**Hand-over after the visit: mini toy quadcopter with caged propellers**

The customer is a toy brand that has its products made under contract. It wants a palm-sized quadcopter that children can fly indoors, around people and furniture. The brand picks the maker after the design is finished, so a wrongly built unit must show by eye before the flight test.

- Volume: 100,000 a year.
- Size: fits a 140 x 140 x 60 mm space in the gift box.
- Mass: under 55 g.
- Rating: 3.7 V, 10.6 W in hover, 0.09 h (5.4 minutes) of flight on a charge.
- Full charge within two hours from the brand's own USB lead, which has a micro-USB B plug.
- Lift at full throttle at least 1.5 times the weight on a fresh charge.
- Holds its height by itself, and reacts to a hand or wall ahead and to the floor below.
- Works with the brand's 2.4 GHz transmitter at 30 m.
- Coloured lights show which way it faces.
- Fingers: an 8 mm probe must not reach a turning propeller. A blocked propeller stops by itself within half a second.
- Strength: a hand leaning on top with 30 N, a wall hit of 30 N on the outer edge, and a fall from 0.8 m onto a hard floor.
- Toy standard EN 62115: a parent can renew the cell with a screwdriver, and no screw comes free of the toy as they do.
- Dry rooms only.
- The brand wants to change the colour of the body's top each season and leave everything else alone.
- Cost: 9 euros ex works at most, without transmitter and lead. They said this twice; a rival offer is close to it.

---

**What each rotor must lift**

My weight budget is 41 g, but the pieces as drawn add up to about 47 g, so I size everything on 47 g. In hover each rotor carries 0.047 x 9.81 / 4 = 0.115 N. I allow a tenth for losses in the cage, which makes 0.128 N. The other loads are 30 N down on the top, 30 N inward on the edge, and the fall.

**Four rings round one cell**

The rotors stand on a square, 48 mm from the centre, each in a ring 56.8 mm across. That gives a footprint of 125 mm and leaves the middle for a flat cell of 32 x 20.5 x 7.5 mm. The cell's corners lie 29.5 mm from the nearest rotor axis, just outside the ring's 28.4 mm.

Larger propellers would hover on less power. Rings at the box limit would be 70 mm across and touch each other. The cell's corner would then lie 31.0 mm from the axis, inside the ring's 31.3 mm bore, and the belly would stand in the downwash. So the propeller is 45 mm across, with 2.2 mm to the ring.

**Direct drive, decided by cost**

Brushless motors would last longer, but each needs a three-phase driver, so 24 power transistors instead of four. At 9 euros I choose brushed coreless motors, 7 x 16 mm, with the propeller pressed on the 1 mm shaft. A gear stage would allow a slower propeller, but there is no room for a larger one.

The ideal hover power of a 45 mm disc at 0.128 N is 0.74 W. A blade this small is about half as good, so I take 1.52 W at 22,700 rpm, or 0.64 mN m. The motor gives 0.56 mN m/A, so it draws 1.14 A. It needs 22,700 / 17,000 + 1.14 x 0.75 = 2.19 V, which leaves a reserve below 3.7 V. Four motors take 10.0 W, and lamps and electronics about 0.5 W.

At full throttle I estimate 31,000 rpm, 2 A and 24 g of lift per rotor. With the tenth lost that is 4 x 24 x 0.9 / 47 = 1.8 times the weight. This thrust of 0.24 N presses the motor's rotor on the end face of its lower bronze bush.

**A cage that shuts like a box**

The propellers must go in before the cage closes, so each ring is split in height. The frame carries the lower halves, baskets, motor cups and belly. One cage piece carries all four upper halves with their grilles. Four separate guards would mean more handling and would not tie the rings together.

Both halves are hollow, with walls of 0.7 to 0.8 mm. The grooves are 2.2 mm wide, 1.7 mm deep below and 2.7 mm above, and save over 1 g a ring.

A free ring pinched by 30 N sees 0.32 x 30 x 26.5 = 250 N mm. The lower half alone has a section modulus of at most 4.7 mm³, so at least 54 MPa, and polypropylene yields near 30. Both halves together have at most 11 mm³, so at least 23 MPa. The spokes help, but the margin is thin. Twelve pegs place the cage, and eight ring screws and four body screws clamp it.

Six bars over each rotor leave gaps under 6.7 mm. Below, air has to leave freely, so the basket has only six spokes and a small hoop.

**Feet that also hold the motors**

Each motor enters its cup from below and stops at a lip. Three ribs grip the can. At an estimated 12 N of grip they resist 12 x 3.5 = 42 mN m, against 1.1 mN m from the motor. That grip would not withstand the pressing of a propeller, estimated at up to 116 N. A snap-on cap therefore backs the motor with two ribs. The cap is also the foot, and a ledge in it passes landings into the cup.

**Seeing a hand, a wall and the floor**

Ultrasonic pairs are bulky for this body, and ranging chips cost more than two plain infrared emitters and one receiver. One emitter looks ahead and one down. The receiver is tilted 45 degrees between them, so one serves both. Soft black shrouds and a well in the frame keep stray light from it. A barometer under foam holds the height, and an inertial sensor keeps the toy level. Two blue side lamps and a red tail lamp show the heading.

**Power, leads and a blocked blade**

Full throttle takes 4 x 2 + 0.1 = 8.1 A. The 300 mAh, 30C cell gives 9 A, its plug is rated for 9 A and its protection board for 10 A. A 0.21 A charger behind the micro-USB socket fills it in place.

Each motor's twisted pair lies in an open channel of its arm, pinched by ribs 1.1 mm apart, and ends in a keyed 3 A plug. No lead crosses a moving joint. A shunt on each motor lets the controller stop all four within 0.1 s above 2.5 A; a blocked motor at full throttle would draw 3.7 / 0.75 = 4.9 A. Driven with less than 2.5 x 0.75 = 1.9 V, it would stay under that limit. So a second limit falls with the throttle: 0.8 A for each volt on the motor, for 0.3 s. A blocked motor draws 1 / 0.75 = 1.33 A per volt, a turning one at most 2 / 3.3 = 0.6 A. I estimate that a start stays above the limit for about 0.1 s, so it should not trip it. The aerial is a 30 mm quarter-wave wire under the dome.

**Moulding at 100,000 a year**

This volume pays for injection moulds. Frame, cage, door, caps and propellers are polypropylene, because it is light and survives snaps and knocks. The canopy is ABS for gloss, and a separate piece so that its colour can change alone. Walls have about 1 degree of draft. The frame parts along the ring seam and down the baskets, and needs only two slides, for the hinge bore and the charging window. The shrouds are moulded in black TPE, and the two foam pads are die cut. The board is four-layer FR4, 0.8 mm thick.

**Assembly and service**

1. Motors and caps go into the frame from below.
2. The board drops on two pins and takes two screws; the motor leads plug in.
3. Propellers are pressed on. Dots on the clockwise blades match dots on their arms.
4. Cage and canopy go on, the canopy's tongue at the nose, with twelve screws from below.
5. The cell is plugged in and laid in its bay. The door gets its hinge pin and one screw, which cannot fall out of the door.

A parent opens only the door. A new propeller or motor means undoing all twelve screws.

**Check against the brief**

- Size: met, 125 x 125 x 53.7 mm.
- Mass: met, about 47 g as drawn, though above my 41 g budget.
- Hover power: to be tested with the cross ribs and closer spokes in. As drawn it is 10.5 W by estimate, and about 0.3 g more weight uses up the 0.1 W to spare.
- Flight time: not shown yet; 10.6 W x 0.09 h = 0.95 Wh is 86% of the cell's nominal 1.11 Wh. What the cell really gives at about 3 A has to be measured. To be confirmed in flight.
- Charging: open. 300 / 210 = 1.4 h leaves 0.6 h for the final taper, which must be timed on this cell; if it takes longer, the charger needs more current.
- Lift: 1.8 times by estimate, to be tested. At 3.7 V it falls to about 1.5.
- Height hold, sensing and 30 m range: to be tested.
- Heading lights: met.
- Fingers: missed from above, to be tested from the side. The gaps under 6.7 mm stop the 8 mm probe when it only rests on them, but about 192 x 1400 x 0.3 x 0.65 / 48.5³ = 0.5 N sideways on each of two long bars spreads them far enough to let it in. Cross ribs must tie the bars together, as many as the probe's test force asks; they cost some lift and weight. Missed from below, where the basket has openings of almost 14 mm. I traded this for airflow and weight. The motor cut-off limits the harm but does not meet the target, so the basket needs closer spokes before approval. A second hoop in each basket would bring the openings under 8 mm, but four of them weigh 4 x 1.1 x 1.2 x 114 x 0.0009 = 0.54 g, more than the 0.3 g that hover can spare, and they stand in the downwash. Cage, propeller and weight have to be worked out together.
- Blocked propeller: to be tested. By design it stops in 0.1 s at high throttle and in 0.3 s at low throttle, where a blocked motor's 1.33 A per volt is well above the limit of 0.8. The test must also show that no start trips it.
- Hand on top: to be tested. Each foot takes 7.5 N. If its arm carried that alone it would see about 37 MPa, above the yield near 30, and sag 2.5 mm. The rings share the load; how much they take has to be worked out, and the arms made deeper if it is too little. The shroud of the downward emitter touches the table after 0.8 mm and then presses on the emitter's legs; the door and the receiver touch after 2 mm. Shroud and receiver must end higher than the door, so that the door touches first.
- Wall hit: to be tested, with the thin margin above. The ring's rounded edges narrow it further, so the stress must first be calculated with them and the spokes.
- Fall: to be tested. A motor can at its upper length limit of 16.1 mm fills the 16.05 mm space and would take part of a landing itself. The cap's two ribs must be lowered to clear it.
- Cell renewal: met. Captive screw: missed; it cannot fall out, but someone who pulls on it while turning could thread it back through the door's web. A retaining ring on the screw's neck, above the web, must stop that, at the price of one more part. The ring has to pass the 1.7 mm thread and then stay on the 1.1 mm neck; how has to be worked out. The rest of EN 62115: to be tested.
- Dry rooms: met; nothing is sealed.
- Wrong build visible: met for propellers, motors and canopy. A reversed infrared emitter doesn't show, as its light is invisible and its shroud hides the flange; the controller must sense that it draws no current and signal this with the lamps at switch-on. The dots show a wrong propeller, and the lead colours a wrong motor: red and blue belong on the dotted arms, white and black on the others. The canopy's four lobes are alike but for the nose's wider arch, about 4.1 mm against 2.9 mm at the skirt's edge, which is easily overlooked. So a tongue on its skirt drops into a gap that only the frame's nose wall has. The tongue ends at a height of 21.75 mm and the other walls at 22.5 mm, so a canopy turned the wrong way stands 0.75 mm too high there.
- Seasonal colour: met, only the canopy changes.
- Cost: not costed; parts, moulding and assembly have to be added up against the 9 euros before release. Brushed direct drive, four power transistors, a single receiver and one-piece frame and cage serve it.

The model that follows doesn't have the closer spokes, cross ribs or retaining ring yet. All three protect children and hold up its release. The shorter shroud, the higher receiver and the lower cap ribs aren't drawn yet either.

design.py (build123d, millimetres) builds the pieces and their assembly, and ends with product, the parts list, where each made piece names the folder of its shop programs. Its other words: bodies: what moves as one, the first standing still; joins: how the copies of a body hold; joints: a tree, each at 0 in the pose drawn; after: joints that move first; holds_by: the pair that keeps a setting, or hand, or load; lifted: off the floor for this move; stops: copies that meet at the end of a range; cables: drawn only; order: each copy with the way it comes from, and how far; show: about six seconds of the product at work; comes_out: pulls right out; yearly: how many are made in a year; spec: the ratings, loads, sizes and flows of such a product; drives: what moves each axis; balances: it walks, flies, swims or balances. Part 1 of 2:

FILE: design.py
"""Mini caged toy quadcopter with infrared sensing.

The pieces are built in the aircraft's own frame: x to its left, y to its tail, z up from the table.
What belongs to one rotor is built about that rotor's axis, with x pointing away from the body.
"""
from functools import cache
from math import asin, atan2, cos, degrees, hypot, pi, radians, sin, tan

from build123d import *


# Layout
HEADING = -45
ARM = 48
ROTORS = {"rear left": 45, "rear right": 135, "front right": 225, "front left": 315}
CLOCKWISE = ("rear left", "front right")
BLADE_ANGLES = {"rear left": 24, "rear right": -15, "front right": 56, "front left": 101}
LOBES = LEFT, TAIL, RIGHT, NOSE = (0, 90, 180, 270)
WALL = 0.7
DRAFT = tan(radians(1))

# Rings: two hollow halves that meet at the seam
RING_IN, RING_OUT = 24.7, 28.4
RING_BOTTOM, SEAM, RING_TOP = 19.2, 21.6, 25
PEG_ANGLES, PEG_CIRCLE = (-80, 0, 80), 26.4
PEG_D, PEG_HOLE, PEG_LENGTH = 1.3, 1.2, 1.4  # round pegs crush the flats of six-sided holes
PEG_BLOCK, HOLE_BLOCK = 1.5, 2.5
RING_SCREW_ANGLES, RING_SCREW_CIRCLE, RING_SCREW_SEAT = (-45, 45), 26.5, 19.8  # two screws from below shut each ring
PILOT_BLOCK, WELL_BLOCK = 2.6, 3.8
PIP_D, PIP_CIRCLE = 1.3, 25.6
NOTCH_WIDTH, NOTCH_HEIGHT = 2.4, 0.4

# Grille
BARS, BAR_PITCH, BAR_WIDTH, BAR_DEPTH = 6, 8.1, 1.5, 1.2
CROWN, KNEE_R, KNEE_Z = 31.2, 23.3, 27.4
UNDER_KNEE, BAR_ROOT = (22.7, 26.35), 24
BAR_PAD_D, BAR_PAD_DROP = 1.6, 0.55

# Collar between each ring and the canopy
COLLAR_SHIFT, COLLAR_R, COLLAR_LEAN, COLLAR_BACK = 3, 29.7, 0.17, 28.7

# Basket under each rotor
BASKET_SLOPE, BASKET_RIM = tan(radians(29.5)), 21.4
DEEP_SPOKES, THIN_SPOKES = (-60, 60), (-120, 0, 120)
SPOKE_WIDTH, DEEP_SPOKE, THIN_SPOKE = 1.1, 3.5, 1.2
HOOP_IN, HOOP_OUT = 9.8, 10.8
PAD_D, PAD_CIRCLE = 1.6, 17.5
ARM_WIDTH, ARM_DEPTH, CHANNEL_WIDTH, CHANNEL_DEPTH = 3.1, 4, 1.5, 3
PINCH_CIRCLES, PINCH_GAP = (12.6, 16.6), 1.1
MARK_D, MARK_HEIGHT, MARK_ON_BLADE, MARK_ON_ARM = 1.4, 0.3, 5, 26.3  # dots that pair each clockwise propeller with its arm

# Motor, cup and cap
MOTOR_D, MOTOR_LENGTH, MOTOR_BASE = 7, 16, 3
MOTOR_TOP = MOTOR_BASE + MOTOR_LENGTH
SHAFT_D, SHAFT_OUT = 1, 5
CUP_R, CUP_FOOT, CUP_GRIP, CUP_MOUTH = 4.55, 1.8, 6.7, 5.4
CUP_TOP = MOTOR_TOP + WALL
SLIT_WIDTH, SLIT_FOOT = 1.3, 11.3
RIB_ANGLES, RIB_WIDTH, RIB_FOOT, RIB_GRIP = (-120, 0, 120), 0.9, 6.5, 6.9
BARB_R, BARB_TOP, BARB_WIDTH = 4.9, 3.7, 1.8
CAP_R, CAP_BORE, CAP_HEIGHT, CAP_WINDOW = 5.25, 4.53, 5.4, 2.4
CAP_LEDGE, MOTOR_ROOM = 3.6, MOTOR_LENGTH + 0.05  # from the cup's lip to the cap's ribs, for a can of 16 +-0.1 mm
CATCH_PLAY = 0.25  # lets a snap pass its catch when both mouldings are 0.1 off

# Propeller: radius, leading edge, trailing edge
HUB_D, HUB_FOOT, HUB_TOP, HUB_BORE, HUB_VENT = 4.5, 19.5, 25.9, 0.94, 0.65
SHAFT_TOP = MOTOR_TOP + SHAFT_OUT
BLADE_Z, BLADE_PITCH, ROOT_ANGLE = 22.9, 25, 26
BLADE_THICK, BLADE_EDGE, BLADE_CAMBER = 0.9, 0.6, 0.055
BLADE = [(1, 1.7, -1.7), (3, 2.3, -2.5), (6, 2.8, -3.2), (10, 3.3, -3.7), (14, 3.7, -3.9), (17, 3.7, -3.8),
         (19.5, 3.2, -3.3), (21.2, 2.3, -2.5), (22.1, 1.3, -1.6), (22.5, 0.4, -0.8)]

# Canopy: its section (radius, height) along a lobe and between two lobes
CANOPY_WALL, CANOPY_EDGE = 0.9, 0.45
DOME = [(0.8, 53.7), (6, 52.7), (11.1, 50), (14.8, 45.9), (17.1, 41.4)]
ALONG_LOBE = [*DOME, (18.9, 37.3), (21.3, 33.4), (25, 30.2), (30, 27.9), (35, 25.8), (41, 23.3)]
BETWEEN_LOBES = [*DOME, (18.3, 37.2), (19.2, 33.2), (21.4, 30.1), (27.2, 27.8), (33.5, 25.7), (41, 23.3)]
LOBE_END, LOBE_CORNER, SKIRT_FOOT = 33.7, 0.8, 22.6
DIMPLE_R, DIMPLE_X, DIMPLE_Z, DIMPLE_BLEND = 11.5, 35, 36.3, 1.5
KEY_SIDES = (2.9, 5.1)  # the tongue that lets the canopy on in one direction only

# Belly
TUB_R, STEP_END, FLANK, TUB_CORNER = 28, 22.2, 23.7, 1
BELLY, LOBE_FLOOR, LOBE_CHIN = 6.4, 17.4, 30.6
BAY_ROOF, DOOR_WALL, DOOR_FLOOR = 11.8, 1, 1.3
CELL, CELL_TAPE, CELL_X, CELL_PLAY = (32, 20.5, 7.5), 5, 0.3, 0.5  # a 752030 pouch with its protection board and tape
BAY_START, BAY_STOP = (CELL_X + side * (CELL[0] / 2 + CELL_PLAY) for side in (-1, 1))
BAY_HALF = (CELL[1] + CELL_PLAY) / 2
STOP_Y, STOP_RAMP = 5.6, (1.3, 2.2)
TROUGH_HALF, TROUGH_END, TROUGH_ROOF, HATCH_END = 3.9, 15.2, 15.4, -10.5  # stows the cell's plug and socket
STEP_X, STEP_RUN, STEP_TOP, DOOR_GAP = 16.3, 1.5, 10.4, 0.6
DOOR_HALF, DOOR_BOTTOM = 13.3, 2
DOOR_TOP, DOOR_END = BELLY - DOOR_GAP, BAY_START - 2
DOOR_RESTS = (-11, 11)
HINGE_Y, HINGE_Z, KNUCKLE_R, LUG_HALF, HEEL = 14.8, 4.7, 1.5, 3.1, 0.8
PIN_D, PIN_LENGTH, PIN_KNURL, PIN_PLAY = 1.2, 12, 0.2, 0.25
LOCK_AT, LOCK_BOSS, LOCK_WEB, LOCK_HOLE = (2.8, -DOOR_HALF), 4.9, 0.7, 1.35  # where the door's screw is held captive

# Screws, board and cell
SCREW_D, SCREW_LENGTH, SCREW_HEAD, PILOT_D, CLEAR_D = 1.4, 5, 2.7, 1, 1.7
RING_SCREW_D, RING_SCREW_LENGTH, RING_SCREW_HEAD, RING_PILOT, RING_CLEAR = 1.2, 4, 2.3, 0.9, 1.5
DOOR_SCREW_D, DOOR_SCREW_LENGTH, DOOR_SCREW_HEAD, DOOR_PILOT = 1.7, 8, 3.2, 1.25
DOOR_SCREW_NECK, DOOR_SCREW_THREAD, DOOR_SCREW_PITCH, DOOR_SCREW_SEAT = 1.1, 3.6, 0.6, 3.4
DOOR_SCREW_TIP = DOOR_SCREW_SEAT + DOOR_SCREW_LENGTH
BODY_SCREW, BOSS_D = (25.8, 4.2), 3.1
BOARD_Z, BOARD_THICK, BOARD_R, BOARD_LEFT, BOARD_FLANK = 17, 0.8, 30, 20.7, 22.1
BOARD_TOP = BOARD_Z + BOARD_THICK
BOARD_SCREWS, BOARD_PINS = [(0, 9.4), (0, -9.4)], [(14.6, 5.2), (-12.3, -4.8)]
BOARD_PIN_D, BOARD_PIN_HOLE = 1.3, 1.6
CELL_Z = DOOR_BOTTOM + DOOR_FLOOR
CELL_PAD, CELL_PAD_X, BARO_FOAM, BARO_AT = (14, 18, 1.5), 3, (5, 5, 3), (-16, 5)
FOAM_CORNER = 1

# Lamps, infrared parts, switch and plugs
LAMP_Z, LAMP_D, LAMP_SEAT, LAMP_LENGTH = 21, 4, 30.5, 5.5
EMITTER_D, EMITTER_SEAT, EMITTER_LENGTH, FLANGE = 3, 29.4, 4.3, 1
SHROUD_D, SHROUD_LENGTH, SHROUD_SEAT, SHROUD_GRIP, SHROUD_SKIRT = 4.9, 6.5, 2.8, 2.75, 3.7
DOWN_EMITTER, DOWN_MOUTH = (5.5, -18.6), 0.8
RECEIVER_AT, RECEIVER_Z, RECEIVER_TILT = (-4.2, -18.2), 4.5, 45  # the middle of its dome
RECEIVER_D, RECEIVER_BACK, RECEIVER_PITCH = 5, 4, 1.9
WELL, WELL_SHIFT, WELL_CORNER = (5.5, 7.6), 1.05, 2
LEG, LEG_PITCH, LEG_HOLE, LEG_TAIL, LEG_INSET = 0.5, 2.54, 0.9, 0.8, 1.5
SWITCH_AT, SWITCH_BODY, KNOB, KNOB_LENGTH, SWITCH_TRAVEL = (0, 20.2), (8.6, 3.7, 3.7), 1.5, 10, 2
TAIL_FOOT = 17.4  # the tail lamp's legs reach over the switch's pins
MOTOR_SOCKET_R, MOTOR_PITCH, MOTOR_PAD, PLUS_SIDE = 14.6, 1.2, -1.875, -1  # Molex Pico-EZmate 78171, plus on pin 1
MOTOR_SOCKET, MOTOR_PLUG, MOTOR_LEAD_Z = (-2, 2.5, 4.2, 1.4), (-1.4, 2, 3.4, 1.55), 0.95  # back, front, width, height
CELL_SOCKET, CELL_PLUG_GRIP, CELL_PITCH, CELL_PIN = (3.4, 5.2, 6), 6, 2, 1  # BT2.0
CELL_SOCKET_X, CELL_SOCKET_Z = -3.5, TROUGH_ROOF - CELL_SOCKET[0] / 2
PIGTAIL_X, PIGTAIL_PITCH, PIGTAIL_HOLE = -14.9, 2.4, 1.2
USB_SHELL, USB_MOUTH, USB_Z, USB_WINDOW = (5.6, 7.5, 2.45), -22.6, 13, (7.8, 2.6)  # micro-USB B
USB_PINS, USB_LEGS = (-17.5, 1.3), (-20.4, 3.6)
ANTENNA_AT, WIRE_HOLE = (17.2, -5.6), 0.6
LEAD_D, LEAD_TURNS, CELL_LEAD_D = 0.65, 3, 1.6  # AWG 28 at the motors, AWG 22 at the cell

MIN_Z = (Align.CENTER, Align.CENTER, Align.MIN)
MAX_Z = (Align.CENTER, Align.CENTER, Align.MAX)


# ---------------------------------------------------------------- shapes that many pieces use
def rotor_place(angle):
    return Rot(0, 0, angle) * Pos(ARM, 0, 0)


ROTOR_PLACES = [rotor_place(a) for a in ROTORS.values()]
LOBE_PLACES = [Rot(0, 0, a) for a in LOBES]
BODY_SCREW_PLACES = [lobe * Pos(*BODY_SCREW) for lobe in LOBE_PLACES]


def outline(points, plane=Plane.XZ):
    """A closed sketch through (a, b) or (a, b, corner radius)."""
    with BuildSketch() as sketch:
        Polygon(*[p[:2] for p in points], align=None)
        for a, b, *radius in points:
            if radius:
                fillet(sketch.vertices().sort_by_distance((a, b, 0))[0], radius[0])
    face = sketch.face()
    return plane * (face if face.normal_at().Z > 0 else -face)


def turned(points):
    """A solid about z from (r, z) points."""
    with BuildPart() as part:
        revolve(outline(points), Axis.Z)
    return part.part


def post(d, z0, z1, slope=DRAFT):
    """A round post that is d across at z0 and tapers toward z1."""
    return turned([(0, z0), (d / 2, z0), (d / 2 - slope * abs(z1 - z0), z1), (0, z1)])


def block(x0, x1, y0, y1, z0, z1, slope=DRAFT):
    """A block that has the given sides at z0 and tapers toward z1."""
    lean = slope * abs(z1 - z0)
    with BuildPart() as part:
        for z, inset in ((z0, 0), (z1, lean)):
            with BuildSketch(Plane.XY.offset(z)), Locations(((x0 + x1) / 2, (y0 + y1) / 2)):
                Rectangle(x1 - x0 - 2 * inset, y1 - y0 - 2 * inset)
        loft(ruled=True)
    return part.part


def slab(points, half, plane=Plane.XZ):
    """An outline drawn out by half to each side of its plane."""
    with BuildPart() as part:
        extrude(outline(points, plane), half, both=True)
    return part.part


def rod(d, start, way, length):
    with BuildPart() as part:
        with BuildSketch(Plane(start, z_dir=way)):
            Circle(d / 2)
        extrude(amount=length)
    return part.part


def between_rings(solid, radius, slope=DRAFT):
    """What is left of a solid outside four cones that have this radius at the seam and widen downward."""
    with BuildPart() as part:
        add(solid)
        with Locations(*ROTOR_PLACES):
            add(post(2 * (radius + slope * SEAM), 0, SEAM + 2, slope), mode=Mode.SUBTRACT)
    return part.part


def belly_block(inset, z0, z1):
    """The belly's four flat ends, from z1 down to z0."""
    inset += DRAFT * (SEAM - z1)
    return block(inset - FLANK, STEP_END - inset, inset - FLANK, FLANK - inset, z1, z0)


def basket_z(r):
    return BASKET_RIM - BASKET_SLOPE * (RING_IN - r)


def lamp_hole(lobe):
    return (SHROUD_D if lobe == NOSE else LAMP_D) + 0.3


# ---------------------------------------------------------------- canopy
@cache
def bell(inset):
    """The dome flowing into four lobes, inset from the outer face."""
    guides = [Edge.make_spline([Vector(r, 0, z) for r, z in rows], [Vector(1, 0, -0.04), Vector(1, 0, -0.41)]) for rows in (ALONG_LOBE, BETWEEN_LOBES)]
    sections = []
    for k in range(21):
        lobe, gap = [guide @ (k / 20) + (guide % (k / 20)).cross(Vector(0, -inset, 0)) for guide in guides]
        ring = [(gap + (lobe - gap) * cos(radians(2 * a)) ** 2).rotate(Axis.Z, a) for a in range(45, 405, 15)]
        sections.append(Wire(Edge.make_spline(ring, periodic=True, parameters=list(range(25)))))
    with BuildPart() as part:
        add(Solid.make_loft(sections))
        extrude(part.faces().sort_by(Axis.Z)[0], 4, dir=(0, 0, -1))
    return part.part


def dimples(inset):
    with BuildPart() as part:
        with Locations(*[lobe * Pos(DIMPLE_X, 0, DIMPLE_Z) * Rot(90, 0, 0) for lobe in LOBE_PLACES]):
            Sphere(DIMPLE_R + inset)
    return part.part


def collar_cone():
    """The leaning face that a ring's collar and the canopy's edge share."""
    radius = lambda z: COLLAR_R + COLLAR_LEAN * (z - RING_TOP)
    return Pos(COLLAR_SHIFT, 0, 0) * turned([(0, 18), (radius(18), 18), (radius(34), 34), (0, 34)])


@cache
def canopy_room(gap=0):
    end = LOBE_END - CANOPY_WALL - gap
    with BuildPart() as part:
        add(bell(CANOPY_WALL + gap))
        add(dimples(CANOPY_WALL + gap), mode=Mode.SUBTRACT)
        add(block(-end, end, -end, end, SEAM - 1, 60), mode=Mode.INTERSECT)
    return part.part


def ring_shoulder():
    """The room that the canopy leaves round an upper ring."""
    r = RING_OUT + 0.15
    return turned([(0, 18), (r + 0.1, 18), (r, RING_TOP + 0.15, 2.9), (0, RING_TOP + 0.15)])


def lamp_arch(lobe):
    return Rot(0, 0, lobe) * rod(lamp_hole(lobe), (LOBE_END - 3, 0, LAMP_Z), (1, 0, 0), 5)


@cache
def make_canopy():
    with BuildPart() as canopy:
        add(bell(0))
        add(dimples(0), mode=Mode.SUBTRACT)
        fillet(canopy.faces().filter_by(GeomType.SPHERE).edges().filter_by(GeomType.BSPLINE), DIMPLE_BLEND)
        add(block(-LOBE_END, LOBE_END, -LOBE_END, LOBE_END, SKIRT_FOOT, 60), mode=Mode.INTERSECT)
        with Locations(*ROTOR_PLACES):
            add(collar_cone(), mode=Mode.SUBTRACT)
        on_foot = lambda shape: shape.bounding_box().min.Z < SKIRT_FOOT + 0.1
        fillet([e for e in canopy.edges() if on_foot(e) and e.length < 5 and e.bounding_box().size.Z > 2], LOBE_CORNER)
        fillet([e for e in canopy.faces().filter_by(on_foot).edges() if not on_foot(e)], CANOPY_EDGE)
        add(canopy_room(), mode=Mode.SUBTRACT)
        with Locations(*ROTOR_PLACES):
            add(ring_shoulder(), mode=Mode.SUBTRACT)
        for lobe in LOBES:
            add(lamp_arch(lobe), mode=Mode.SUBTRACT)
        # A tongue for which only the frame's nose wall has room
        add(Rot(0, 0, NOSE) * block(LOBE_END - WALL, LOBE_END - 0.05, *KEY_SIDES, SKIRT_FOOT + 0.3, SEAM + 0.15))
        # Screw bosses
        boss = post(BOSS_D, SEAM + WALL, 32, -DRAFT)
        for place in BODY_SCREW_PLACES:
            add((place * boss) & canopy_room(-CANOPY_WALL / 2))
        with Locations(*BODY_SCREW_PLACES):
            add(pilot_hole(SEAM + WALL, 1), mode=Mode.SUBTRACT)
    return canopy.part


def pilot_hole(z, way, d=PILOT_D, depth=SCREW_LENGTH - 0.3):
    """For a tapping screw that enters at z, with a lead-in."""
    r = d / 2
    return turned([(0, z), (r + 0.2, z), (r, z + way * 0.3), (r - 0.04, z + way * depth), (0, z + way * depth)])


# ---------------------------------------------------------------- cage
def grille_underside():
    """What lies under the bars, inside one ring."""
    crown = (0, CROWN - BAR_DEPTH)
    with BuildPart() as part:
        with BuildSketch(Plane.XZ):
            with BuildLine():
                TangentArc(crown, UNDER_KNEE, tangent=(1, 0))
                Polyline(UNDER_KNEE, (RING_IN, BAR_ROOT), (RING_IN + 0.1, SEAM), (0, SEAM), crown)
            make_face()
        revolve(axis=Axis.Z)
    return part.part


@cache
def grille():
    with BuildPart() as part:
        with BuildSketch(Plane.XZ) as section:
            with BuildLine():
                TangentArc((0, CROWN), (KNEE_R, KNEE_Z), tangent=(1, 0))
                Polyline((KNEE_R, KNEE_Z), (RING_IN + 1.2, RING_TOP - 0.35), (RING_IN + 0.6, BAR_ROOT - 0.5), (0, BAR_ROOT - 0.5), (0, CROWN))
            make_face()
            fillet(section.vertices().sort_by_distance((KNEE_R, KNEE_Z, 0))[0], 3)
        revolve(axis=Axis.Z)
        half, places = BAR_WIDTH / 2 + 0.08, [(k - (BARS - 1) / 2) * BAR_PITCH for k in range(BARS)]
        add(Compound([block(-RING_OUT, RING_OUT, y - half, y + half, BAR_ROOT - 1, CROWN + 1) for y in places]), mode=Mode.INTERSECT)
        crests = [e for e in part.edges() if e.bounding_box().size.X > 0.4 and e.bounding_box().max.Z > RING_TOP and e.bounding_box().size.Y < 0.15]
        fillet(crests, 0.4)
        # A round swelling under the middle of each long bar, on which an ejector pin bears
        for y in places[1:-1]:
            top = CROWN - (CROWN - KNEE_Z) * (y / KNEE_R) ** 2 - BAR_PAD_DROP
            with Locations((0, y, 0)):
                add(post(BAR_PAD_D, top, top - 2, -DRAFT))
        add(grille_underside(), mode=Mode.SUBTRACT)
    return part.part


def peg_places():
    return [Rot(0, 0, a) * Pos(PEG_CIRCLE, 0, 0) for a in PEG_ANGLES]


def ring_screw_places():
    return [Rot(0, 0, a) * Pos(RING_SCREW_CIRCLE, 0, 0) for a in RING_SCREW_ANGLES]


def ring_groove(floor, corner, peg_block, screw_block):
    """The hollow of a half ring, from the seam to its floor, broken by the blocks that carry pegs and screws."""
    r0, r1 = RING_IN + WALL + 0.1, RING_OUT - WALL
    with BuildPart() as part:
        add(turned([(r0, SEAM), (r1, SEAM), (r1 - 0.05, floor, corner), (r0 + 0.05, floor)]))
        for places, width in ((peg_places(), peg_block), (ring_screw_places(), screw_block)):
            with Locations(*places):
                add(block(-3, 3, -width / 2, width / 2, SEAM, floor + (floor - SEAM), -DRAFT), mode=Mode.SUBTRACT)
    return part.part


def guard():
    """One upper ring with its grille, still solid."""
    with BuildPart() as part:
        add(turned([(RING_IN + 0.1, SEAM), (RING_OUT, SEAM), (RING_OUT - 0.06, RING_TOP, 2.6), (RING_IN + 0.05, RING_TOP, 0.4), (RING_IN, BAR_ROOT)]))
        add(grille())
        tip = SEAM - PEG_LENGTH
        with Locations(*peg_places()):
            add(turned([(0, SEAM), (PEG_D / 2, SEAM), (PEG_D / 2, tip + 0.3), (PEG_D / 2 - 0.2, tip), (0, tip)]))
        with Locations((PIP_CIRCLE, 0, 0)):
            add(post(PIP_D, RING_TOP + 0.1, RING_TOP - 0.15, 0.6), mode=Mode.SUBTRACT)
        with Locations(*ring_screw_places()):
            add(pilot_hole(SEAM, 1, RING_PILOT, RING_SCREW_SEAT + RING_SCREW_LENGTH + 0.5 - SEAM), mode=Mode.SUBTRACT)
        # A notch in the seam, where a blade parts the halves
        add(block(RING_IN - 1, RING_IN + WALL, -NOTCH_WIDTH / 2, NOTCH_WIDTH / 2, SEAM, SEAM + NOTCH_HEIGHT, 0.2), mode=Mode.SUBTRACT)
    return part.part


def collars():
    """Four crescent walls that rise from the rings to the canopy's edge."""
    with BuildPart() as part:
        add(canopy_room(0.1))
        with Locations(*ROTOR_PLACES):
            add(collar_cone(), mode=Mode.SUBTRACT)
        add(Compound([place * post(2 * COLLAR_BACK, SEAM, 33) for place in ROTOR_PLACES]), mode=Mode.INTERSECT)
    return part.part


@cache
def make_cage():
    x, y = BODY_SCREW
    with BuildPart() as bridge:  # joins two rings under a lobe and takes the canopy's boss
        add(between_rings(block(x - 6, x + 2.3, -11, 11, SEAM, SEAM + WALL), RING_OUT - 0.4))
        with Locations((x, y)):
            add(post(BOSS_D + 0.3 + 2 * WALL, SEAM, SEAM + WALL + 1))
            add(post(BOSS_D + 0.5, SEAM + WALL + 2, SEAM + WALL, 0.05), mode=Mode.SUBTRACT)
            Cylinder(CLEAR_D / 2, 3 * SEAM, mode=Mode.SUBTRACT)
    with BuildPart() as cage:
        add(collars())
        with Locations(*LOBE_PLACES):
            add(bridge.part)
        with Locations(*ROTOR_PLACES):
            add(guard())
            add(ring_groove(RING_TOP - WALL, 1.85, PEG_BLOCK, PILOT_BLOCK), mode=Mode.SUBTRACT)
    return cage.part


# ---------------------------------------------------------------- frame
def spoke(width, points):
    """A rib along x that hangs from the basket's cone and narrows downward."""
    with BuildPart() as part:
        add(slab(points, width))
        add(block(1, RING_OUT + 3, -width / 2 - 0.05, width / 2 + 0.05, SEAM + 1, 4, DRAFT * 0.6), mode=Mode.INTERSECT)
    return part.part


def cone_strip(r0, r1, depth):
    return [(r0, basket_z(r0)), (r1, basket_z(r1)), (r1 - 0.03, basket_z(r1) - depth), (r0 + 0.03, basket_z(r0) - depth)]


def spoke_pad():
    """A round swelling of a deep spoke, on which an ejector pin bears."""
    top = basket_z(PAD_CIRCLE)
    with BuildPart() as part:
        add(post(PAD_D, top + 1, top - DEEP_SPOKE - 0.6))
        split(bisect_by=Plane((0, 0, top - 0.06), z_dir=(-BASKET_SLOPE, 0, 1)), keep=Keep.BOTTOM)
        split(bisect_by=Plane((0, 0, top - DEEP_SPOKE + 0.06), z_dir=(-BASKET_SLOPE, 0, 1)), keep=Keep.TOP)
    return part.part


def cup_bore():
    """Takes the 7 mm can from below, up to the lip. Three drafted ribs grip it over 11 mm, from where the cup is a ring to its fingers' tips."""
    r, grip = MOTOR_D / 2, CUP_GRIP / 2
    rib = slab([(r + 0.3, RIB_FOOT - 2), (RIB_GRIP / 2, RIB_FOOT), (grip, MOTOR_TOP - 1.5), (r + 0.3, MOTOR_TOP - 1.5)], RIB_WIDTH)
    rib &= block(0, CUP_R + 1, -RIB_WIDTH / 2 - 0.15, RIB_WIDTH / 2 + 0.15, MOTOR_TOP, 0, DRAFT * 0.6)
    with BuildPart() as part:
        add(turned([(0, 0), (r + 0.25, 0), (r + 0.25, CUP_FOOT), (r + 0.19, CUP_FOOT + 0.3), (r + 0.02, MOTOR_TOP - 2.2), (grip, MOTOR_TOP - 1.5),
                    (grip - 0.02, MOTOR_TOP), (CUP_MOUTH / 2 + 0.03, MOTOR_TOP), (CUP_MOUTH / 2, CUP_TOP), (0, CUP_TOP)]))
        for angle in RIB_ANGLES:
            add(Rot(0, 0, angle) * rib, mode=Mode.SUBTRACT)
    return part.part


def wire_channel():
    """The trough in the arm and its notch through the ring, pointing along +x. Two pairs of ribs pinch the leads in it."""
    r0, r1, half, floor = CUP_R + 0.15, TUB_R + 2, CHANNEL_WIDTH / 2, BASKET_RIM - CHANNEL_DEPTH
    with BuildPart() as part:
        add(slab([(r0, basket_z(r0) - CHANNEL_DEPTH), (RING_IN, floor), (r1, floor), (r1, SEAM + 1), (r0, SEAM + 1)], 2))
        add(block(0, r1 + 1, -half - 0.05, half + 0.05, SEAM + 2, 4, DRAFT * 0.6), mode=Mode.INTERSECT)
        for r in PINCH_CIRCLES:
            with Locations((r, 0, 0)), PolarLocations(PINCH_GAP / 2 + 0.4, 2, 90):
                add(post(0.8, basket_z(r) - 0.3, basket_z(r) - CHANNEL_DEPTH - 1, -DRAFT * 0.6), mode=Mode.SUBTRACT)
    return part.part


def barb_clearance():
    """The flat above a barb of the cup, pointing along +x. The steel that forms it shuts on the other half at 3 degrees."""
    half, top = BARB_WIDTH / 2 + 0.1, 11.5
    with BuildPart() as part:
        add(slab([(CUP_R - 0.12, BARB_TOP), (BARB_R + 0.15, BARB_TOP), (BARB_R + 0.6, top), (CUP_R - 0.25, top)], BARB_WIDTH))
        add(block(0, BARB_R + 1, -half, half, BARB_TOP, top, -3 * DRAFT), mode=Mode.INTERSECT)
    return part.part


def lower_groove():
    with BuildPart() as part:
        add(ring_groove(RING_BOTTOM + WALL, 0.9, HOLE_BLOCK, WELL_BLOCK))
        add(block(-RING_OUT - 1, 0, -ARM_WIDTH / 2, ARM_WIDTH / 2, SEAM + 1, RING_BOTTOM, -DRAFT), mode=Mode.SUBTRACT)
        with BuildSketch(Plane.XY.offset(SEAM)), Locations(*peg_places()):
            RegularPolygon(PEG_HOLE / 2, 6, major_radius=False, rotation=30)
        extrude(amount=-PEG_LENGTH - 0.25)
        with Locations(*peg_places()):
            add(post(PEG_D + 0.25, SEAM, SEAM - 0.25, 1))
        with Locations(*ring_screw_places()):
            add(screw_well(RING_SCREW_HEAD + 0.2, RING_CLEAR, RING_BOTTOM - 1, RING_SCREW_SEAT, SEAM))
    return part.part


@cache
def basket():
    """One lower ring with its spokes, hoop and motor cup."""
    r0, r1, rim = CUP_R - 0.6, RING_IN + 0.25, basket_z(RING_IN + 0.25)
    deep = spoke(SPOKE_WIDTH, [(r0, basket_z(r0)), (r1, rim), (r1 + 1.7, RING_BOTTOM + 0.4), (r1 + 1.7, RING_BOTTOM - 0.1), (r1, rim - DEEP_SPOKE), (r0, basket_z(r0) - DEEP_SPOKE)])
    thin = spoke(SPOKE_WIDTH, cone_strip(HOOP_IN + 0.4, r1, THIN_SPOKE))
    arm = spoke(ARM_WIDTH, [(r0, basket_z(r0)), (r1, rim), (TUB_R + 0.4, SEAM - 0.5), (TUB_R + 0.4, BASKET_RIM - ARM_DEPTH), (RING_IN, BASKET_RIM - ARM_DEPTH), (r0, basket_z(r0) - ARM_DEPTH)])
    barb = slab([(CUP_R - 0.4, CUP_FOOT + 0.2), (BARB_R, BARB_TOP - 0.4), (BARB_R, BARB_TOP), (CUP_R - 0.4, BARB_TOP)], BARB_WIDTH / 2)
    with BuildPart() as part:
        add(turned([(RING_IN, SEAM), (RING_OUT, SEAM), (RING_OUT - 0.05, RING_BOTTOM, 1.7), (RING_IN + 0.1, RING_BOTTOM)]))
        add(turned([(0, CUP_FOOT), (CUP_R - 0.15, CUP_FOOT), (CUP_R, basket_z(CUP_R) - 0.3), (CUP_R - 0.27, CUP_TOP, 0.6), (0, CUP_TOP)]))
        add(Pos(0, 0, -0.12) * turned(cone_strip(HOOP_IN, HOOP_OUT, THIN_SPOKE)))
        for angle in DEEP_SPOKES:
            add(Rot(0, 0, angle) * deep)
            add(Rot(0, 0, angle) * Pos(PAD_CIRCLE, 0, 0) * spoke_pad())
        for angle in THIN_SPOKES:
            add(Rot(0, 0, angle) * thin)
        add(Rot(0, 0, 180) * arm)
        with PolarLocations(0, 2, 90):
            add(barb_clearance(), mode=Mode.SUBTRACT)
            add(barb)
        add(cup_bore(), mode=Mode.SUBTRACT)
        for angle in DEEP_SPOKES:
            add(Rot(0, 0, angle) * cup_slit(), mode=Mode.SUBTRACT)
        add(lead_slot(), mode=Mode.SUBTRACT)
    return part.part


def cup_slit():
    return block(1, CUP_R + 1, -SLIT_WIDTH / 2, SLIT_WIDTH / 2, SLIT_FOOT, CUP_TOP + 1, -DRAFT)


def lead_slot():
    """The leads climb beside the can in a slot that runs the cup's whole height."""
    waist, half = basket_z(CUP_R) - CHANNEL_DEPTH, LEAD_D + 0.05
    with BuildPart() as part:
        for end in (0, CUP_TOP + 1):
            add(block(-CUP_R - 0.3, -1, -half, half, waist, end, -DRAFT * 0.6))
    return part.part


def tub(inset):
    """The belly with the floors of the four lobes, inset from the outer faces."""
    end, floor = LOBE_END - inset, LOBE_FLOOR + inset
    chin = slab([(-end, SEAM), (end, SEAM), (end - 0.02, LAMP_Z + 0.4 * inset), (LOBE_CHIN - 0.4 * inset, floor),
                 (0.4 * inset - LOBE_CHIN, floor), (0.02 - end, LAMP_Z + 0.4 * inset)], LOBE_END + 1)
    with BuildPart() as part:
        add(chin & (Rot(0, 0, 90) * chin))
        add(belly_block(inset, BELLY + inset, SEAM))
    return part.part


@cache
def tub_room():
    with BuildPart() as part:
        add(between_rings(tub(WALL), TUB_R + WALL))
        add(round_bay(WALL), mode=Mode.SUBTRACT)
    return part.part


def trough(wall):
    return block(BAY_START - wall, TROUGH_END + wall, -TROUGH_HALF - wall, TROUGH_HALF + wall, BELLY, TROUGH_ROOF + wall)


def hatch():
    """Passes the pigtail and its socket through the trough's roof."""
    return block(BAY_START + 0.25, HATCH_END, 1 - TROUGH_HALF, TROUGH_HALF - 1, TROUGH_ROOF, BOARD_Z, -DRAFT)


def round_bay(wall):
    """The bay and its trough, with a wall of this thickness."""
    with BuildPart() as part:
        add(block(BAY_START - wall, FLANK + 1, -BAY_HALF - wall, BAY_HALF + wall, BELLY, BAY_ROOF + wall))
        add(trough(wall))
    return part.part


def receiver_well(wall, z0=BELLY, z1=BOARD_Z):
    """The shaft in which the receiver hangs, with a wall of this thickness."""
    with BuildPart() as part:
        with BuildSketch(Plane.XY.offset(z1)), Locations((RECEIVER_AT[0], RECEIVER_AT[1] + WELL_SHIFT)):
            RectangleRounded(WELL[0] + 2 * wall, WELL[1] + 2 * wall, WELL_CORNER + wall)
        extrude(amount=z0 - z1, taper=-0.6)
    return part.part


def usb_window(length):
    """Passes the metal of a micro-USB B plug through the right wall."""
    with BuildPart() as part:
        with BuildSketch(Plane.YZ.offset(USB_MOUTH)), Locations((0, USB_Z)):
            RectangleRounded(*USB_WINDOW, 0.6)
        extrude(amount=-length)
    return part.part


def lamp_notch(lobe):
    d = lamp_hole(lobe)
    with BuildPart() as part:
        add(rod(d, (LOBE_CHIN - 1, 0, LAMP_Z), (1, 0, 0), 6))
        add(slab([(-d / 2, LAMP_Z), (d / 2, LAMP_Z), (d / 2 + 0.06, SEAM + 2), (-d / 2 - 0.06, SEAM + 2)], 3, Plane.YZ.offset(LOBE_CHIN + 2)))
    return Rot(0, 0, lobe) * part.part


def screw_well(well, clear, bottom, seat, top):
    """Sinks a screw's head from below and passes its shank."""
    return turned([(0, bottom), (well / 2 + DRAFT * (seat - bottom), bottom), (well / 2, seat), (clear / 2 + DRAFT * (top - seat), seat), (clear / 2, top), (0, top)])


def door_step():
    return slab([(STEP_X, BELLY), (STEP_X + STEP_RUN, STEP_TOP), (STEP_END + 1, STEP_TOP), (STEP_END + 1, BELLY)], DOOR_HALF)


def hinge_bore(d, length):
    return rod(d, (-length / 2, HINGE_Y, HINGE_Z), (1, 0, 0), length)


@cache
def make_frame():
    with BuildPart() as frame:
        add(between_rings(tub(0), TUB_R))
        fillet([e for e in frame.edges() if e.bounding_box().size.Z > 8 and e.bounding_box().min.Z < BELLY + 1], TUB_CORNER)
        add(between_rings(tub(0) & block(-40, 40, -40, 40, RING_BOTTOM + 0.15, SEAM + 1, 0), RING_IN + 1.5))
        add(tub_room(), mode=Mode.SUBTRACT)
        # The lobes' end walls meet the canopy and cradle the lamps; the nose's leaves one side free for the canopy's tongue
        for lobe in LOBES:
            add(Rot(0, 0, lobe) * block(LOBE_END - WALL, LOBE_END, -5.3, 0 if lobe == NOSE else 5.3, SEAM, SKIRT_FOOT - 0.1))
            add(lamp_notch(lobe), mode=Mode.SUBTRACT)
            # A fin behind the flange takes a push on the lens off the legs
            back = (EMITTER_SEAT if lobe == NOSE else LAMP_SEAT) - FLANGE - 0.3
            add(Rot(0, 0, lobe) * block(back - 3.5, back, -WALL / 2, WALL / 2, LOBE_FLOOR + 0.3, LAMP_Z - 0.4))
        # Battery bay, and the step on the left that the door fills
        add(bay(), mode=Mode.SUBTRACT)
        add(door_step(), mode=Mode.SUBTRACT)
        # Two ramped ribs bring the cell to its place as it is laid in
        run, rise = STOP_RAMP
        stop = slab([(BAY_STOP, BAY_ROOF + 0.3), (BAY_STOP + 0.06, BELLY + rise), (BAY_STOP + run, BELLY), (BAY_STOP + run + WALL, BELLY), (BAY_STOP + run + WALL + 0.1, BAY_ROOF + 0.3)], 1)
        with GridLocations(0, 2 * STOP_Y, 1, 2):
            add(stop & block(0, FLANK, -WALL / 2 - 0.08, WALL / 2 + 0.08, BAY_ROOF + 0.3, BELLY))
        # Wells for the body screws
        with Locations(*BODY_SCREW_PLACES):
            add(post(SCREW_HEAD + 0.5 + 2 * WALL, LOBE_FLOOR + 0.3, SEAM))
            add(screw_well(SCREW_HEAD + 0.4, CLEAR_D, LOBE_FLOOR - 1, SEAM - WALL, SEAM), mode=Mode.SUBTRACT)
        # Posts for the board
        for x, y in BOARD_SCREWS:
            add(Pos(x, y, 0) * post(BOSS_D, BOARD_Z, BAY_ROOF + 0.3, -DRAFT))
            add(Pos(x, y, 0) * pilot_hole(BOARD_Z, -1), mode=Mode.SUBTRACT)
        with Locations(*BOARD_PINS):
            add(post(BOARD_PIN_D + 1, BOARD_Z, BAY_ROOF + 0.3, -DRAFT))
            add(turned([(0, BOARD_Z), (BOARD_PIN_D / 2, BOARD_Z), (BOARD_PIN_D / 2, BOARD_TOP + 0.3), (BOARD_PIN_D / 2 - 0.25, BOARD_TOP + 0.7), (0, BOARD_TOP + 0.7)]))
        add([trough(0), hatch()], mode=Mode.SUBTRACT)
        # Hinge lug and screw boss for the door
        lug = [(HINGE_Y - 1.3, BELLY + 0.3), (HINGE_Y + 1.3, BELLY + 0.3), (HINGE_Y + 1.25, HINGE_Z - 1.3, 1.2), (HINGE_Y - 1.25, HINGE_Z - 1.3, 1.2)]
        add(slab(lug, LUG_HALF, Plane.YZ))
        add(hinge_bore(PIN_D, PIN_LENGTH), mode=Mode.SUBTRACT)
        mouth, r = DOOR_SCREW_TIP - DOOR_SCREW_THREAD - 0.3, DOOR_SCREW_D + 0.1
        with Locations(LOCK_AT):
            add(post(2 * r, BAY_ROOF + WALL, BELLY + 0.3, -DRAFT))
            add(block(0.3 - r, r - 0.3, 0, DOOR_HALF - BAY_HALF - 0.3, BAY_ROOF + 0.3, BELLY + 0.3, -DRAFT))
            add(post(DOOR_SCREW_D + 0.7, BELLY, mouth), mode=Mode.SUBTRACT)
            add(pilot_hole(mouth, 1, DOOR_PILOT, DOOR_SCREW_TIP + 0.5 - mouth), mode=Mode.SUBTRACT)
        # A well that meets the board screens the receiver from the emitters' backs; the grey is carbon black, opaque to infrared
        add(receiver_well(WALL, BELLY + 0.3))
        add(receiver_well(0, BELLY - 0.5), mode=Mode.SUBTRACT)
        add(Pos(*LAMP_HOLES[NOSE][0]) * Rot(0, 0, -40) * block(-1.5, 1.5, -0.8, 0.8, BOARD_Z + 0.1, BOARD_Z - LEG_TAIL - 0.3), mode=Mode.SUBTRACT)  # room for a solder joint
        # Window and rest for the charging socket
        add(usb_window(2), mode=Mode.SUBTRACT)
        add(block(0.5 - FLANK, BAY_START - 0.3, -WALL / 2, WALL / 2, USB_Z - USB_SHELL[2] / 2 - 0.2, BELLY + 0.3, -DRAFT))
        # Openings for the downward emitter and the switch
        add(Pos(*DOWN_EMITTER) * post(SHROUD_D + 0.4, BELLY - 0.5, BELLY + WALL), mode=Mode.SUBTRACT)
        x, y, long, wide = *SWITCH_AT, (KNOB + SWITCH_TRAVEL) / 2 + 0.6, KNOB / 2 + 0.5
        add(block(x - long, x + long, y - wide, y + wide, BELLY - 0.5, BELLY + WALL), mode=Mode.SUBTRACT)
        # The four lower rings with their baskets
        with Locations(*ROTOR_PLACES):
            add(basket())
            add([lower_groove(), Rot(0, 0, 180) * wire_channel()], mode=Mode.SUBTRACT)
        with Locations(*[rotor_place(ROTORS[name]) * Pos(-MARK_ON_ARM, 0, BASKET_RIM - ARM_DEPTH) for name in CLOCKWISE]):
            add(post(MARK_D, 0.1, -MARK_HEIGHT, 0.3))
    return frame.part


def bay():
    """Open below, so its walls lean in toward the roof."""
    lean = DRAFT * (SEAM - BELLY)
    end = WALL + lean
    return between_rings(block(BAY_START, STEP_END - end, -BAY_HALF, BAY_HALF, BELLY, BAY_ROOF), TUB_R + WALL + 2 * lean, -DRAFT)


@cache
def make_motor_cap():
    with BuildPart() as cap:
        add(turned([(0, 0), (CAP_R - 0.1, 0, 1.5), (CAP_R, CAP_HEIGHT), (CAP_BORE + 0.2, CAP_HEIGHT), (CAP_BORE, CAP_HEIGHT - 0.3), (CAP_BORE - 0.08, WALL, 0.75), (0, WALL)]))
        # A ledge under the cup's foot takes the landings past the motor; it is broken where the leads pass
        ledge = turned([(CAP_LEDGE - 0.05, WALL / 2), (CAP_LEDGE + 0.5, WALL / 2), (CAP_BORE + 0.2, CUP_FOOT - 0.6), (CAP_BORE + 0.2, CUP_FOOT), (CAP_LEDGE, CUP_FOOT)])
        add(ledge - block(-CAP_R, CAP_R, -CHANNEL_WIDTH / 2, CHANNEL_WIDTH / 2, 0, CAP_HEIGHT, -2 * DRAFT))
        with PolarLocations(0, 2, 90):
            add(block(1.5, 2.3, -1.5, 1.5, WALL / 2, MOTOR_TOP - MOTOR_ROOM))  # keeps the motor up at the lip as its propeller is pressed on and in landings
            add(cap_window(), mode=Mode.SUBTRACT)
    return cap.part


def cap_window():
    top = BARB_TOP + CATCH_PLAY
    with BuildPart() as part:
        add(slab([(CAP_BORE - 0.85, -1), (CAP_R + 1, -1), (CAP_R + 1, top), (CAP_BORE - 0.4, top)], CAP_WINDOW))
        add(block(0, CAP_R + 2, -CAP_WINDOW / 2 - 0.2, CAP_WINDOW / 2 + 0.2, -1, BARB_TOP + 1, 3 * DRAFT), mode=Mode.INTERSECT)
    return part.part


# ---------------------------------------------------------------- battery door
def door_side(z):
    return DOOR_HALF + DRAFT * (z - DOOR_TOP)


def door_tray(inset, top):
    with BuildPart() as part:
        add(between_rings(belly_block(inset, DOOR_BOTTOM + inset, top), TUB_R + inset))
        half = door_side(top) - inset
        add(block(DOOR_END + inset, 30, -half, half, top, 0), mode=Mode.INTERSECT)
    return part.part


def over_door():
    """All that lies above the door's stepped rim."""
    x, rise = STEP_X + DOOR_GAP * 0.7, STEP_TOP - DOOR_GAP
    return slab([(-60, DOOR_TOP), (x, DOOR_TOP), (x + STEP_RUN, rise), (60, rise), (60, 40), (-60, 40)], 60)


@cache
def make_battery_door():
    with BuildPart() as door:
        add(door_tray(0, STEP_TOP + 1))
        corners = [e for e in door.edges() if e.bounding_box().size.Z > 5 and not DOOR_END + 1 < e.center().X < STEP_END - 2]
        fillet(corners, TUB_CORNER)
        add(door_tray(DOOR_WALL, STEP_TOP + 2) & block(-30, 30, -30, 30, CELL_Z, 20, 0), mode=Mode.SUBTRACT)
        add(hinge_beam())
        add(over_door(), mode=Mode.SUBTRACT)
        # Rests that meet the belly
        for rest in DOOR_RESTS:
            add(block(rest - 0.7, rest + 0.7, 0.05 - DOOR_HALF, DOOR_WALL - 0.05 - DOOR_HALF, DOOR_TOP - 0.1, BELLY))
        # Knuckles, whose heels stop the open door
        wall, top, knuckle = DOOR_HALF - WALL / 2, HINGE_Z + KNUCKLE_R, PIN_LENGTH / 2 - LUG_HALF - 0.2
        section = [(wall, DOOR_BOTTOM), (HINGE_Y + HEEL, DOOR_BOTTOM), (HINGE_Y + KNUCKLE_R, HINGE_Z - 0.2), (HINGE_Y + KNUCKLE_R - 0.03, top - 0.1, 1.4), (HINGE_Y - 0.8, top - 0.1), (wall, DOOR_TOP - 0.3)]
        for way in (-1, 1):
            add(slab(section, knuckle / 2, Plane.YZ.offset(way * (PIN_LENGTH - knuckle) / 2)))
        add(hinge_bore(PIN_D + PIN_PLAY, PIN_LENGTH + 1), mode=Mode.SUBTRACT)
        # The screw's boss bears on the belly. Its web is narrower than the thread, which backs into the room above it
        with Locations(LOCK_AT):
            add(post(LOCK_BOSS, DOOR_TOP, DOOR_BOTTOM))
            add(post(LOCK_BOSS - 0.9, DOOR_TOP, BELLY))
            add(screw_well(DOOR_SCREW_HEAD + 0.2, LOCK_HOLE, DOOR_BOTTOM, DOOR_SCREW_SEAT, DOOR_SCREW_SEAT + LOCK_WEB), mode=Mode.SUBTRACT)
            add(post(DOOR_SCREW_D + 0.7, BELLY, DOOR_SCREW_SEAT + LOCK_WEB), mode=Mode.SUBTRACT)
    return door.part


def hinge_beam():
    """Spreads the knuckles' load along the floor when the open door is pushed against its stop."""
    wall, face = DOOR_HALF - 0.4, DOOR_HALF - 1.8
    section = [(wall, CELL_Z - 0.2), (face - 1.1, CELL_Z - 0.2), (face, CELL_Z + 0.9), (face + 0.05, BELLY), (wall, BELLY)]
    return slab(section, 20, Plane.YZ) & block(-PIN_LENGTH, PIN_LENGTH, 0, 20, DOOR_BOTTOM, 20)


# ---------------------------------------------------------------- propellers and shrouds
def blade_slope(r):
    return min(BLADE_PITCH / (2 * pi * r), tan(radians(ROOT_ANGLE)))


def blade_height(r, y, lead, trail):
    """The blade's mean surface: a helix with a little camber."""
    along = (y - trail) / (lead - trail)
    return BLADE_Z + y * blade_slope(r) + 4 * BLADE_CAMBER * (lead - trail) * along * (1 - along)


@cache
def make_ccw_propeller():
    with BuildPart() as blade:
        for r, lead, trail in BLADE:
            middle = (lead + trail) / 2
            crest = min(BLADE_THICK, BLADE_EDGE + 0.1 * (lead - trail)) / 2
            point = lambda y, lift: (y, blade_height(r, y, lead, trail) + lift)
            with BuildSketch(Plane.YZ.offset(r)):
                with BuildLine():
                    for side in (1, -1):
                        ThreePointArc(point(trail, side * BLADE_EDGE / 2), point(middle, side * crest), point(lead, side * BLADE_EDGE / 2))
                    for y in (lead, trail):
                        Line(point(y, BLADE_EDGE / 2), point(y, -BLADE_EDGE / 2))
                make_face()
        loft()
    r, bore = HUB_D / 2, HUB_BORE / 2
    with BuildPart() as propeller:
        add(turned([(0, HUB_FOOT), (r - 0.35, HUB_FOOT), (r, BLADE_Z - 1.4), (r, HUB_TOP, 1.5), (0, HUB_TOP)]))
        with PolarLocations(0, 2):
            add(blade.part)
        # Press fit on the motor's 1 mm shaft, down to a shoulder that keeps the hub off the can
        add(turned([(0, HUB_FOOT), (bore + 0.25, HUB_FOOT), (bore, HUB_FOOT + 0.4), (bore, SHAFT_TOP), (HUB_VENT / 2, SHAFT_TOP), (HUB_VENT / 2 + 0.03, HUB_TOP), (0, HUB_TOP)]), mode=Mode.SUBTRACT)
    return propeller.part


@cache
def make_cw_propeller():
    with BuildPart() as propeller:
        add(mirror(make_ccw_propeller(), Plane.XZ, mode=Mode.PRIVATE))
        with Locations((0, 0, BLADE_Z)), PolarLocations(MARK_ON_BLADE, 2):
            add(post(MARK_D, 0.3, -0.3 - MARK_HEIGHT, 0.15))
    return propeller.part


@cache
def make_shroud():
    """A soft sleeve, stretched over a 3 mm emitter and its flange."""
    r, bore = SHROUD_D / 2, SHROUD_GRIP / 2
    with BuildPart() as shroud:
        add(turned([(bore + 0.25, 0), (SHROUD_SKIRT / 2, 0), (SHROUD_SKIRT / 2, -FLANGE), (r, -FLANGE), (r - 0.07, SHROUD_LENGTH), (bore + 0.32, SHROUD_LENGTH), (bore + 0.25, SHROUD_SEAT + 0.2), (bore, SHROUD_SEAT), (bore, 0.3)]))
    return shroud.part


# ---------------------------------------------------------------- flight board and foam
def polar(r, angle, across=0):
    a = radians(angle)
    return r * cos(a) - across * sin(a), r * sin(a) + across * cos(a)


def lamp_foot(lobe):
    return {LEFT: BOARD_LEFT - LEG_INSET, TAIL: TAIL_FOOT}.get(lobe, BOARD_FLANK - LEG_INSET)


LAMP_HOLES = {lobe: [polar(lamp_foot(lobe), lobe, way * LEG_PITCH / 2) for way in (-1, 1)] for lobe in LOBES}
DOWN_HOLES = [(DOWN_EMITTER[0], DOWN_EMITTER[1] + way * LEG_PITCH / 2) for way in (-1, 1)]
RECEIVER_HOLES = [(RECEIVER_AT[0] + k * RECEIVER_PITCH, RECEIVER_AT[1]) for k in (-1, 0, 1)]
SWITCH_HOLES = [(SWITCH_AT[0] + k * LEG_PITCH, SWITCH_AT[1]) for k in (-1, 0, 1)]
MOTOR_PLUS_PADS = {name: polar(MOTOR_SOCKET_R + MOTOR_PAD, a, PLUS_SIDE * MOTOR_PITCH / 2) for name, a in ROTORS.items()}
CELL_HOLES = [(PIGTAIL_X, way * PIGTAIL_PITCH / 2) for way in (-1, 1)]
USB_PIN_HOLES, USB_LEG_HOLES = ([(x, -y), (x, y)] for x, y in (USB_PINS, USB_LEGS))


@cache
def make_flight_board():
    holes = {LEG_HOLE: sum(LAMP_HOLES.values(), DOWN_HOLES + RECEIVER_HOLES + SWITCH_HOLES + USB_LEG_HOLES), PIGTAIL_HOLE: CELL_HOLES,
             WIRE_HOLE: [ANTENNA_AT, *USB_PIN_HOLES], CLEAR_D: BOARD_SCREWS, BOARD_PIN_HOLE: BOARD_PINS}
    with BuildPart() as board:
        with BuildSketch():
            with Locations(((BOARD_LEFT - BOARD_FLANK) / 2, 0)):
                Rectangle(BOARD_LEFT + BOARD_FLANK, 2 * BOARD_FLANK)
            with Locations(*ROTOR_PLACES):
                Circle(BOARD_R, mode=Mode.SUBTRACT)
            for d, places in holes.items():
                with Locations(*places):
                    Circle(d / 2, mode=Mode.SUBTRACT)
        extrude(amount=BOARD_THICK)
    return board.part


def foam(length, width, thickness):
    with BuildPart() as pad:
        with BuildSketch():
            RectangleRounded(length, width, FOAM_CORNER)
        extrude(amount=thickness)
    return pad.part


def make_cell_pad():
    return foam(*CELL_PAD)


def make_barometer_foam():
    return foam(*BARO_FOAM)


# ---------------------------------------------------------------- bought parts
def make_motor_stator():
    """Can, sleeve with two bronze bushes, tubular magnet and brush cap."""
    r, top, run = MOTOR_D / 2, MOTOR_LENGTH, SHAFT_D / 2 + 0.02
    with BuildPart() as stator:
        add(turned([(0, 0), (r, 0), (r, top, 0.35), (run, top), (run, top - 1.8), (0.8, top - 1.8), (0.8, 6), (run, 6), (run, 4.2), (2.4, 4.2), (2.4, top - 1.6),
                    (1.2, top - 1.6), (1.2, top - 0.5), (r - 0.35, top - 0.5), (r - 0.35, 1.4), (1.2, 1.4), (1.2, 0.8), (0, 0.8)]))
    return stator.part


def make_motor_rotor():
    """Shaft, commutator, hub and cup winding."""
    r, tip = SHAFT_D / 2, MOTOR_LENGTH + SHAFT_OUT
    with BuildPart() as rotor:
        add(turned([(0, 0.85), (0.7, 0.85), (0.7, 2.8), (3, 2.8), (3, 14.6), (2.55, 14.6), (2.55, 3.8), (0.9, 3.8), (0.9, 4.15), (r, 4.15), (r, tip - 0.15), (r - 0.15, tip), (0, tip)]))
    return rotor.part


def lens(d, length):
    """A round LED body with its flange, which ends on z = 0."""
    with BuildPart() as body:
        add(turned([(0, -FLANGE), (d / 2 + 0.4, -FLANGE), (d / 2 + 0.4, 0), (d / 2, 0), (d / 2, length, d / 2 - 0.05), (0, length)]))
    return body.part

def lobe_led(d, seat, length, foot):
    """Points along x; its legs are bent down into the board."""
    top, tail = LAMP_Z + LEG / 2, BOARD_Z - LEG_TAIL
    leg = [(seat - 0.5, top), (foot - LEG / 2, top, 1), (foot - LEG / 2, tail), (foot + LEG / 2, tail), (foot + LEG / 2, top - LEG, 0.5), (seat - 0.5, top - LEG)]
    with BuildPart() as led:
        add(Pos(seat, 0, LAMP_Z) * Rot(0, 90, 0) * lens(d, length))
        with GridLocations(0, LEG_PITCH, 1, 2):
            add(slab(leg, LEG / 2))
    return led.part


def make_left_lamp():
    return lobe_led(LAMP_D, LAMP_SEAT, LAMP_LENGTH, lamp_foot(LEFT))


def make_right_lamp():
    return lobe_led(LAMP_D, LAMP_SEAT, LAMP_LENGTH, lamp_foot(RIGHT))


def make_tail_lamp():
    return lobe_led(LAMP_D, LAMP_SEAT, LAMP_LENGTH, lamp_foot(TAIL))


def make_nose_emitter():
    return lobe_led(EMITTER_D, EMITTER_SEAT, EMITTER_LENGTH, lamp_foot(NOSE))


def make_floor_emitter():
    """Looks down from long straight legs."""
    seat = DOWN_MOUTH + SHROUD_LENGTH
    with BuildPart() as led:
        add(Pos(0, 0, seat) * Rot(180, 0, 0) * lens(EMITTER_D, EMITTER_LENGTH))
        with Locations((0, 0, seat + 0.5)), GridLocations(0, LEG_PITCH, 1, 2):
            Box(LEG, LEG, BOARD_TOP + LEG_TAIL - seat - 0.5, align=MIN_Z)
    return led.part


def make_receiver():
    """Its cranked legs aim it halfway between the floor and the way ahead, so that it takes the echoes of both emitters."""
    r, back = RECEIVER_D / 2, lambda s: (s * sin(radians(RECEIVER_TILT)), RECEIVER_Z + s * cos(radians(RECEIVER_TILT)))
    with BuildPart() as receiver:
        add(Pos(0, 0, RECEIVER_Z) * Rot(180 - RECEIVER_TILT, 0, 0) * turned([(0, -RECEIVER_BACK), (r, -RECEIVER_BACK), (r, r, r - 0.05), (0, r)]))
        with BuildSketch(Plane.YZ, mode=Mode.PRIVATE) as leg:
            with BuildLine() as line:
                FilletPolyline(back(RECEIVER_BACK - 0.5), back(RECEIVER_BACK + 1.5), (0, BOARD_Z - 2.5), (0, BOARD_TOP + LEG_TAIL), radius=1)
            trace(line.wire(), line_width=LEG)
        with GridLocations(RECEIVER_PITCH, 0, 3, 1):
            add(extrude(leg.sketch, LEG / 2, both=True, mode=Mode.PRIVATE))
    return receiver.part


def make_switch():
    """SS12D00, hanging under z = 0."""
    with BuildPart() as switch:
        Box(*SWITCH_BODY, align=MAX_Z)
        with Locations((0, 0, -1.5)):
            Box(KNOB + SWITCH_TRAVEL, KNOB + 0.1, 3, align=MAX_Z, mode=Mode.SUBTRACT)
        with Locations((0, 0, -1.5)):
            Box(KNOB + SWITCH_TRAVEL + 2, KNOB + 1.1, 1.3, align=MAX_Z, mode=Mode.SUBTRACT)
        with GridLocations(LEG_PITCH, 0, 3, 1):
            Box(LEG, LEG, BOARD_THICK + LEG_TAIL, align=MIN_Z)
    return switch.part


def make_switch_knob():
    with BuildPart() as knob:
        with Locations((0, 0, -1.55)):
            Box(KNOB + 1.9, KNOB + 1, 1.2, align=MAX_Z)
            Box(KNOB, KNOB, SWITCH_BODY[2] + KNOB_LENGTH - 1.55, align=MAX_Z)
    return knob.part


def make_motor_socket():
    """Molex Pico-EZmate 78171: a tray on the board, open above and toward the arm, whose sides pinch the plug."""
    back, front, width, height = MOTOR_SOCKET
    x0, x1, inner, _ = MOTOR_PLUG
    with BuildPart() as part:
        add(block(back, front, -width / 2, width / 2, 0, height, 0))
        add(block(x0, x1, 0.02 - inner / 2, inner / 2 - 0.02, 0.3, height, 0), mode=Mode.SUBTRACT)
        add(block(x1, front, -MOTOR_PITCH, MOTOR_PITCH, 0.3, height, 0), mode=Mode.SUBTRACT)
    return part.part


def make_motor_plug():
    """Molex Pico-EZmate 78172: pressed in from above, and only with its leads toward the tray's opening."""
    x0, x1, width, top = MOTOR_PLUG
    with BuildPart() as part:
        add(block(x0, x1, -width / 2, width / 2, 0.3, top, 0))
        add(block(x1, MOTOR_SOCKET[1], 0.1 - MOTOR_PITCH, MOTOR_PITCH - 0.1, 0.3, top, 0))
    return part.part


def make_cell_socket():
    """BT2.0: a shroud round two pins, with a keyway. Its leads leave at z = 0."""
    thick, width, length = CELL_SOCKET
    with BuildPart() as part:
        Box(*CELL_SOCKET, align=MIN_Z)
        with Locations((0, 0, length)):
            Box(thick - 1, width - 1, length - 1.2, align=MAX_Z, mode=Mode.SUBTRACT)
        add(block(0, thick / 2, -0.5, 0.5, 2.2, length, 0), mode=Mode.SUBTRACT)
        with GridLocations(0, CELL_PITCH, 1, 2):
            Cylinder(CELL_PIN / 2, length - 0.8, align=MIN_Z)
    return part.part


def make_cell_plug():
    """Its keyed nose fills the socket, and its grip stands outside."""
    thick, width, length = CELL_SOCKET
    with BuildPart() as part:
        with Locations((0, 0, length)):
            Box(thick, width, CELL_PLUG_GRIP, align=MIN_Z)
            Box(thick - 1, width - 1, length - 1.2, align=MAX_Z)
        add(block(0, thick / 2, -0.4, 0.4, 2.4, length, 0))
        with GridLocations(0, CELL_PITCH, 1, 2):
            Cylinder(CELL_PIN / 2, length - 0.5, align=MIN_Z, mode=Mode.SUBTRACT)
    return part.part
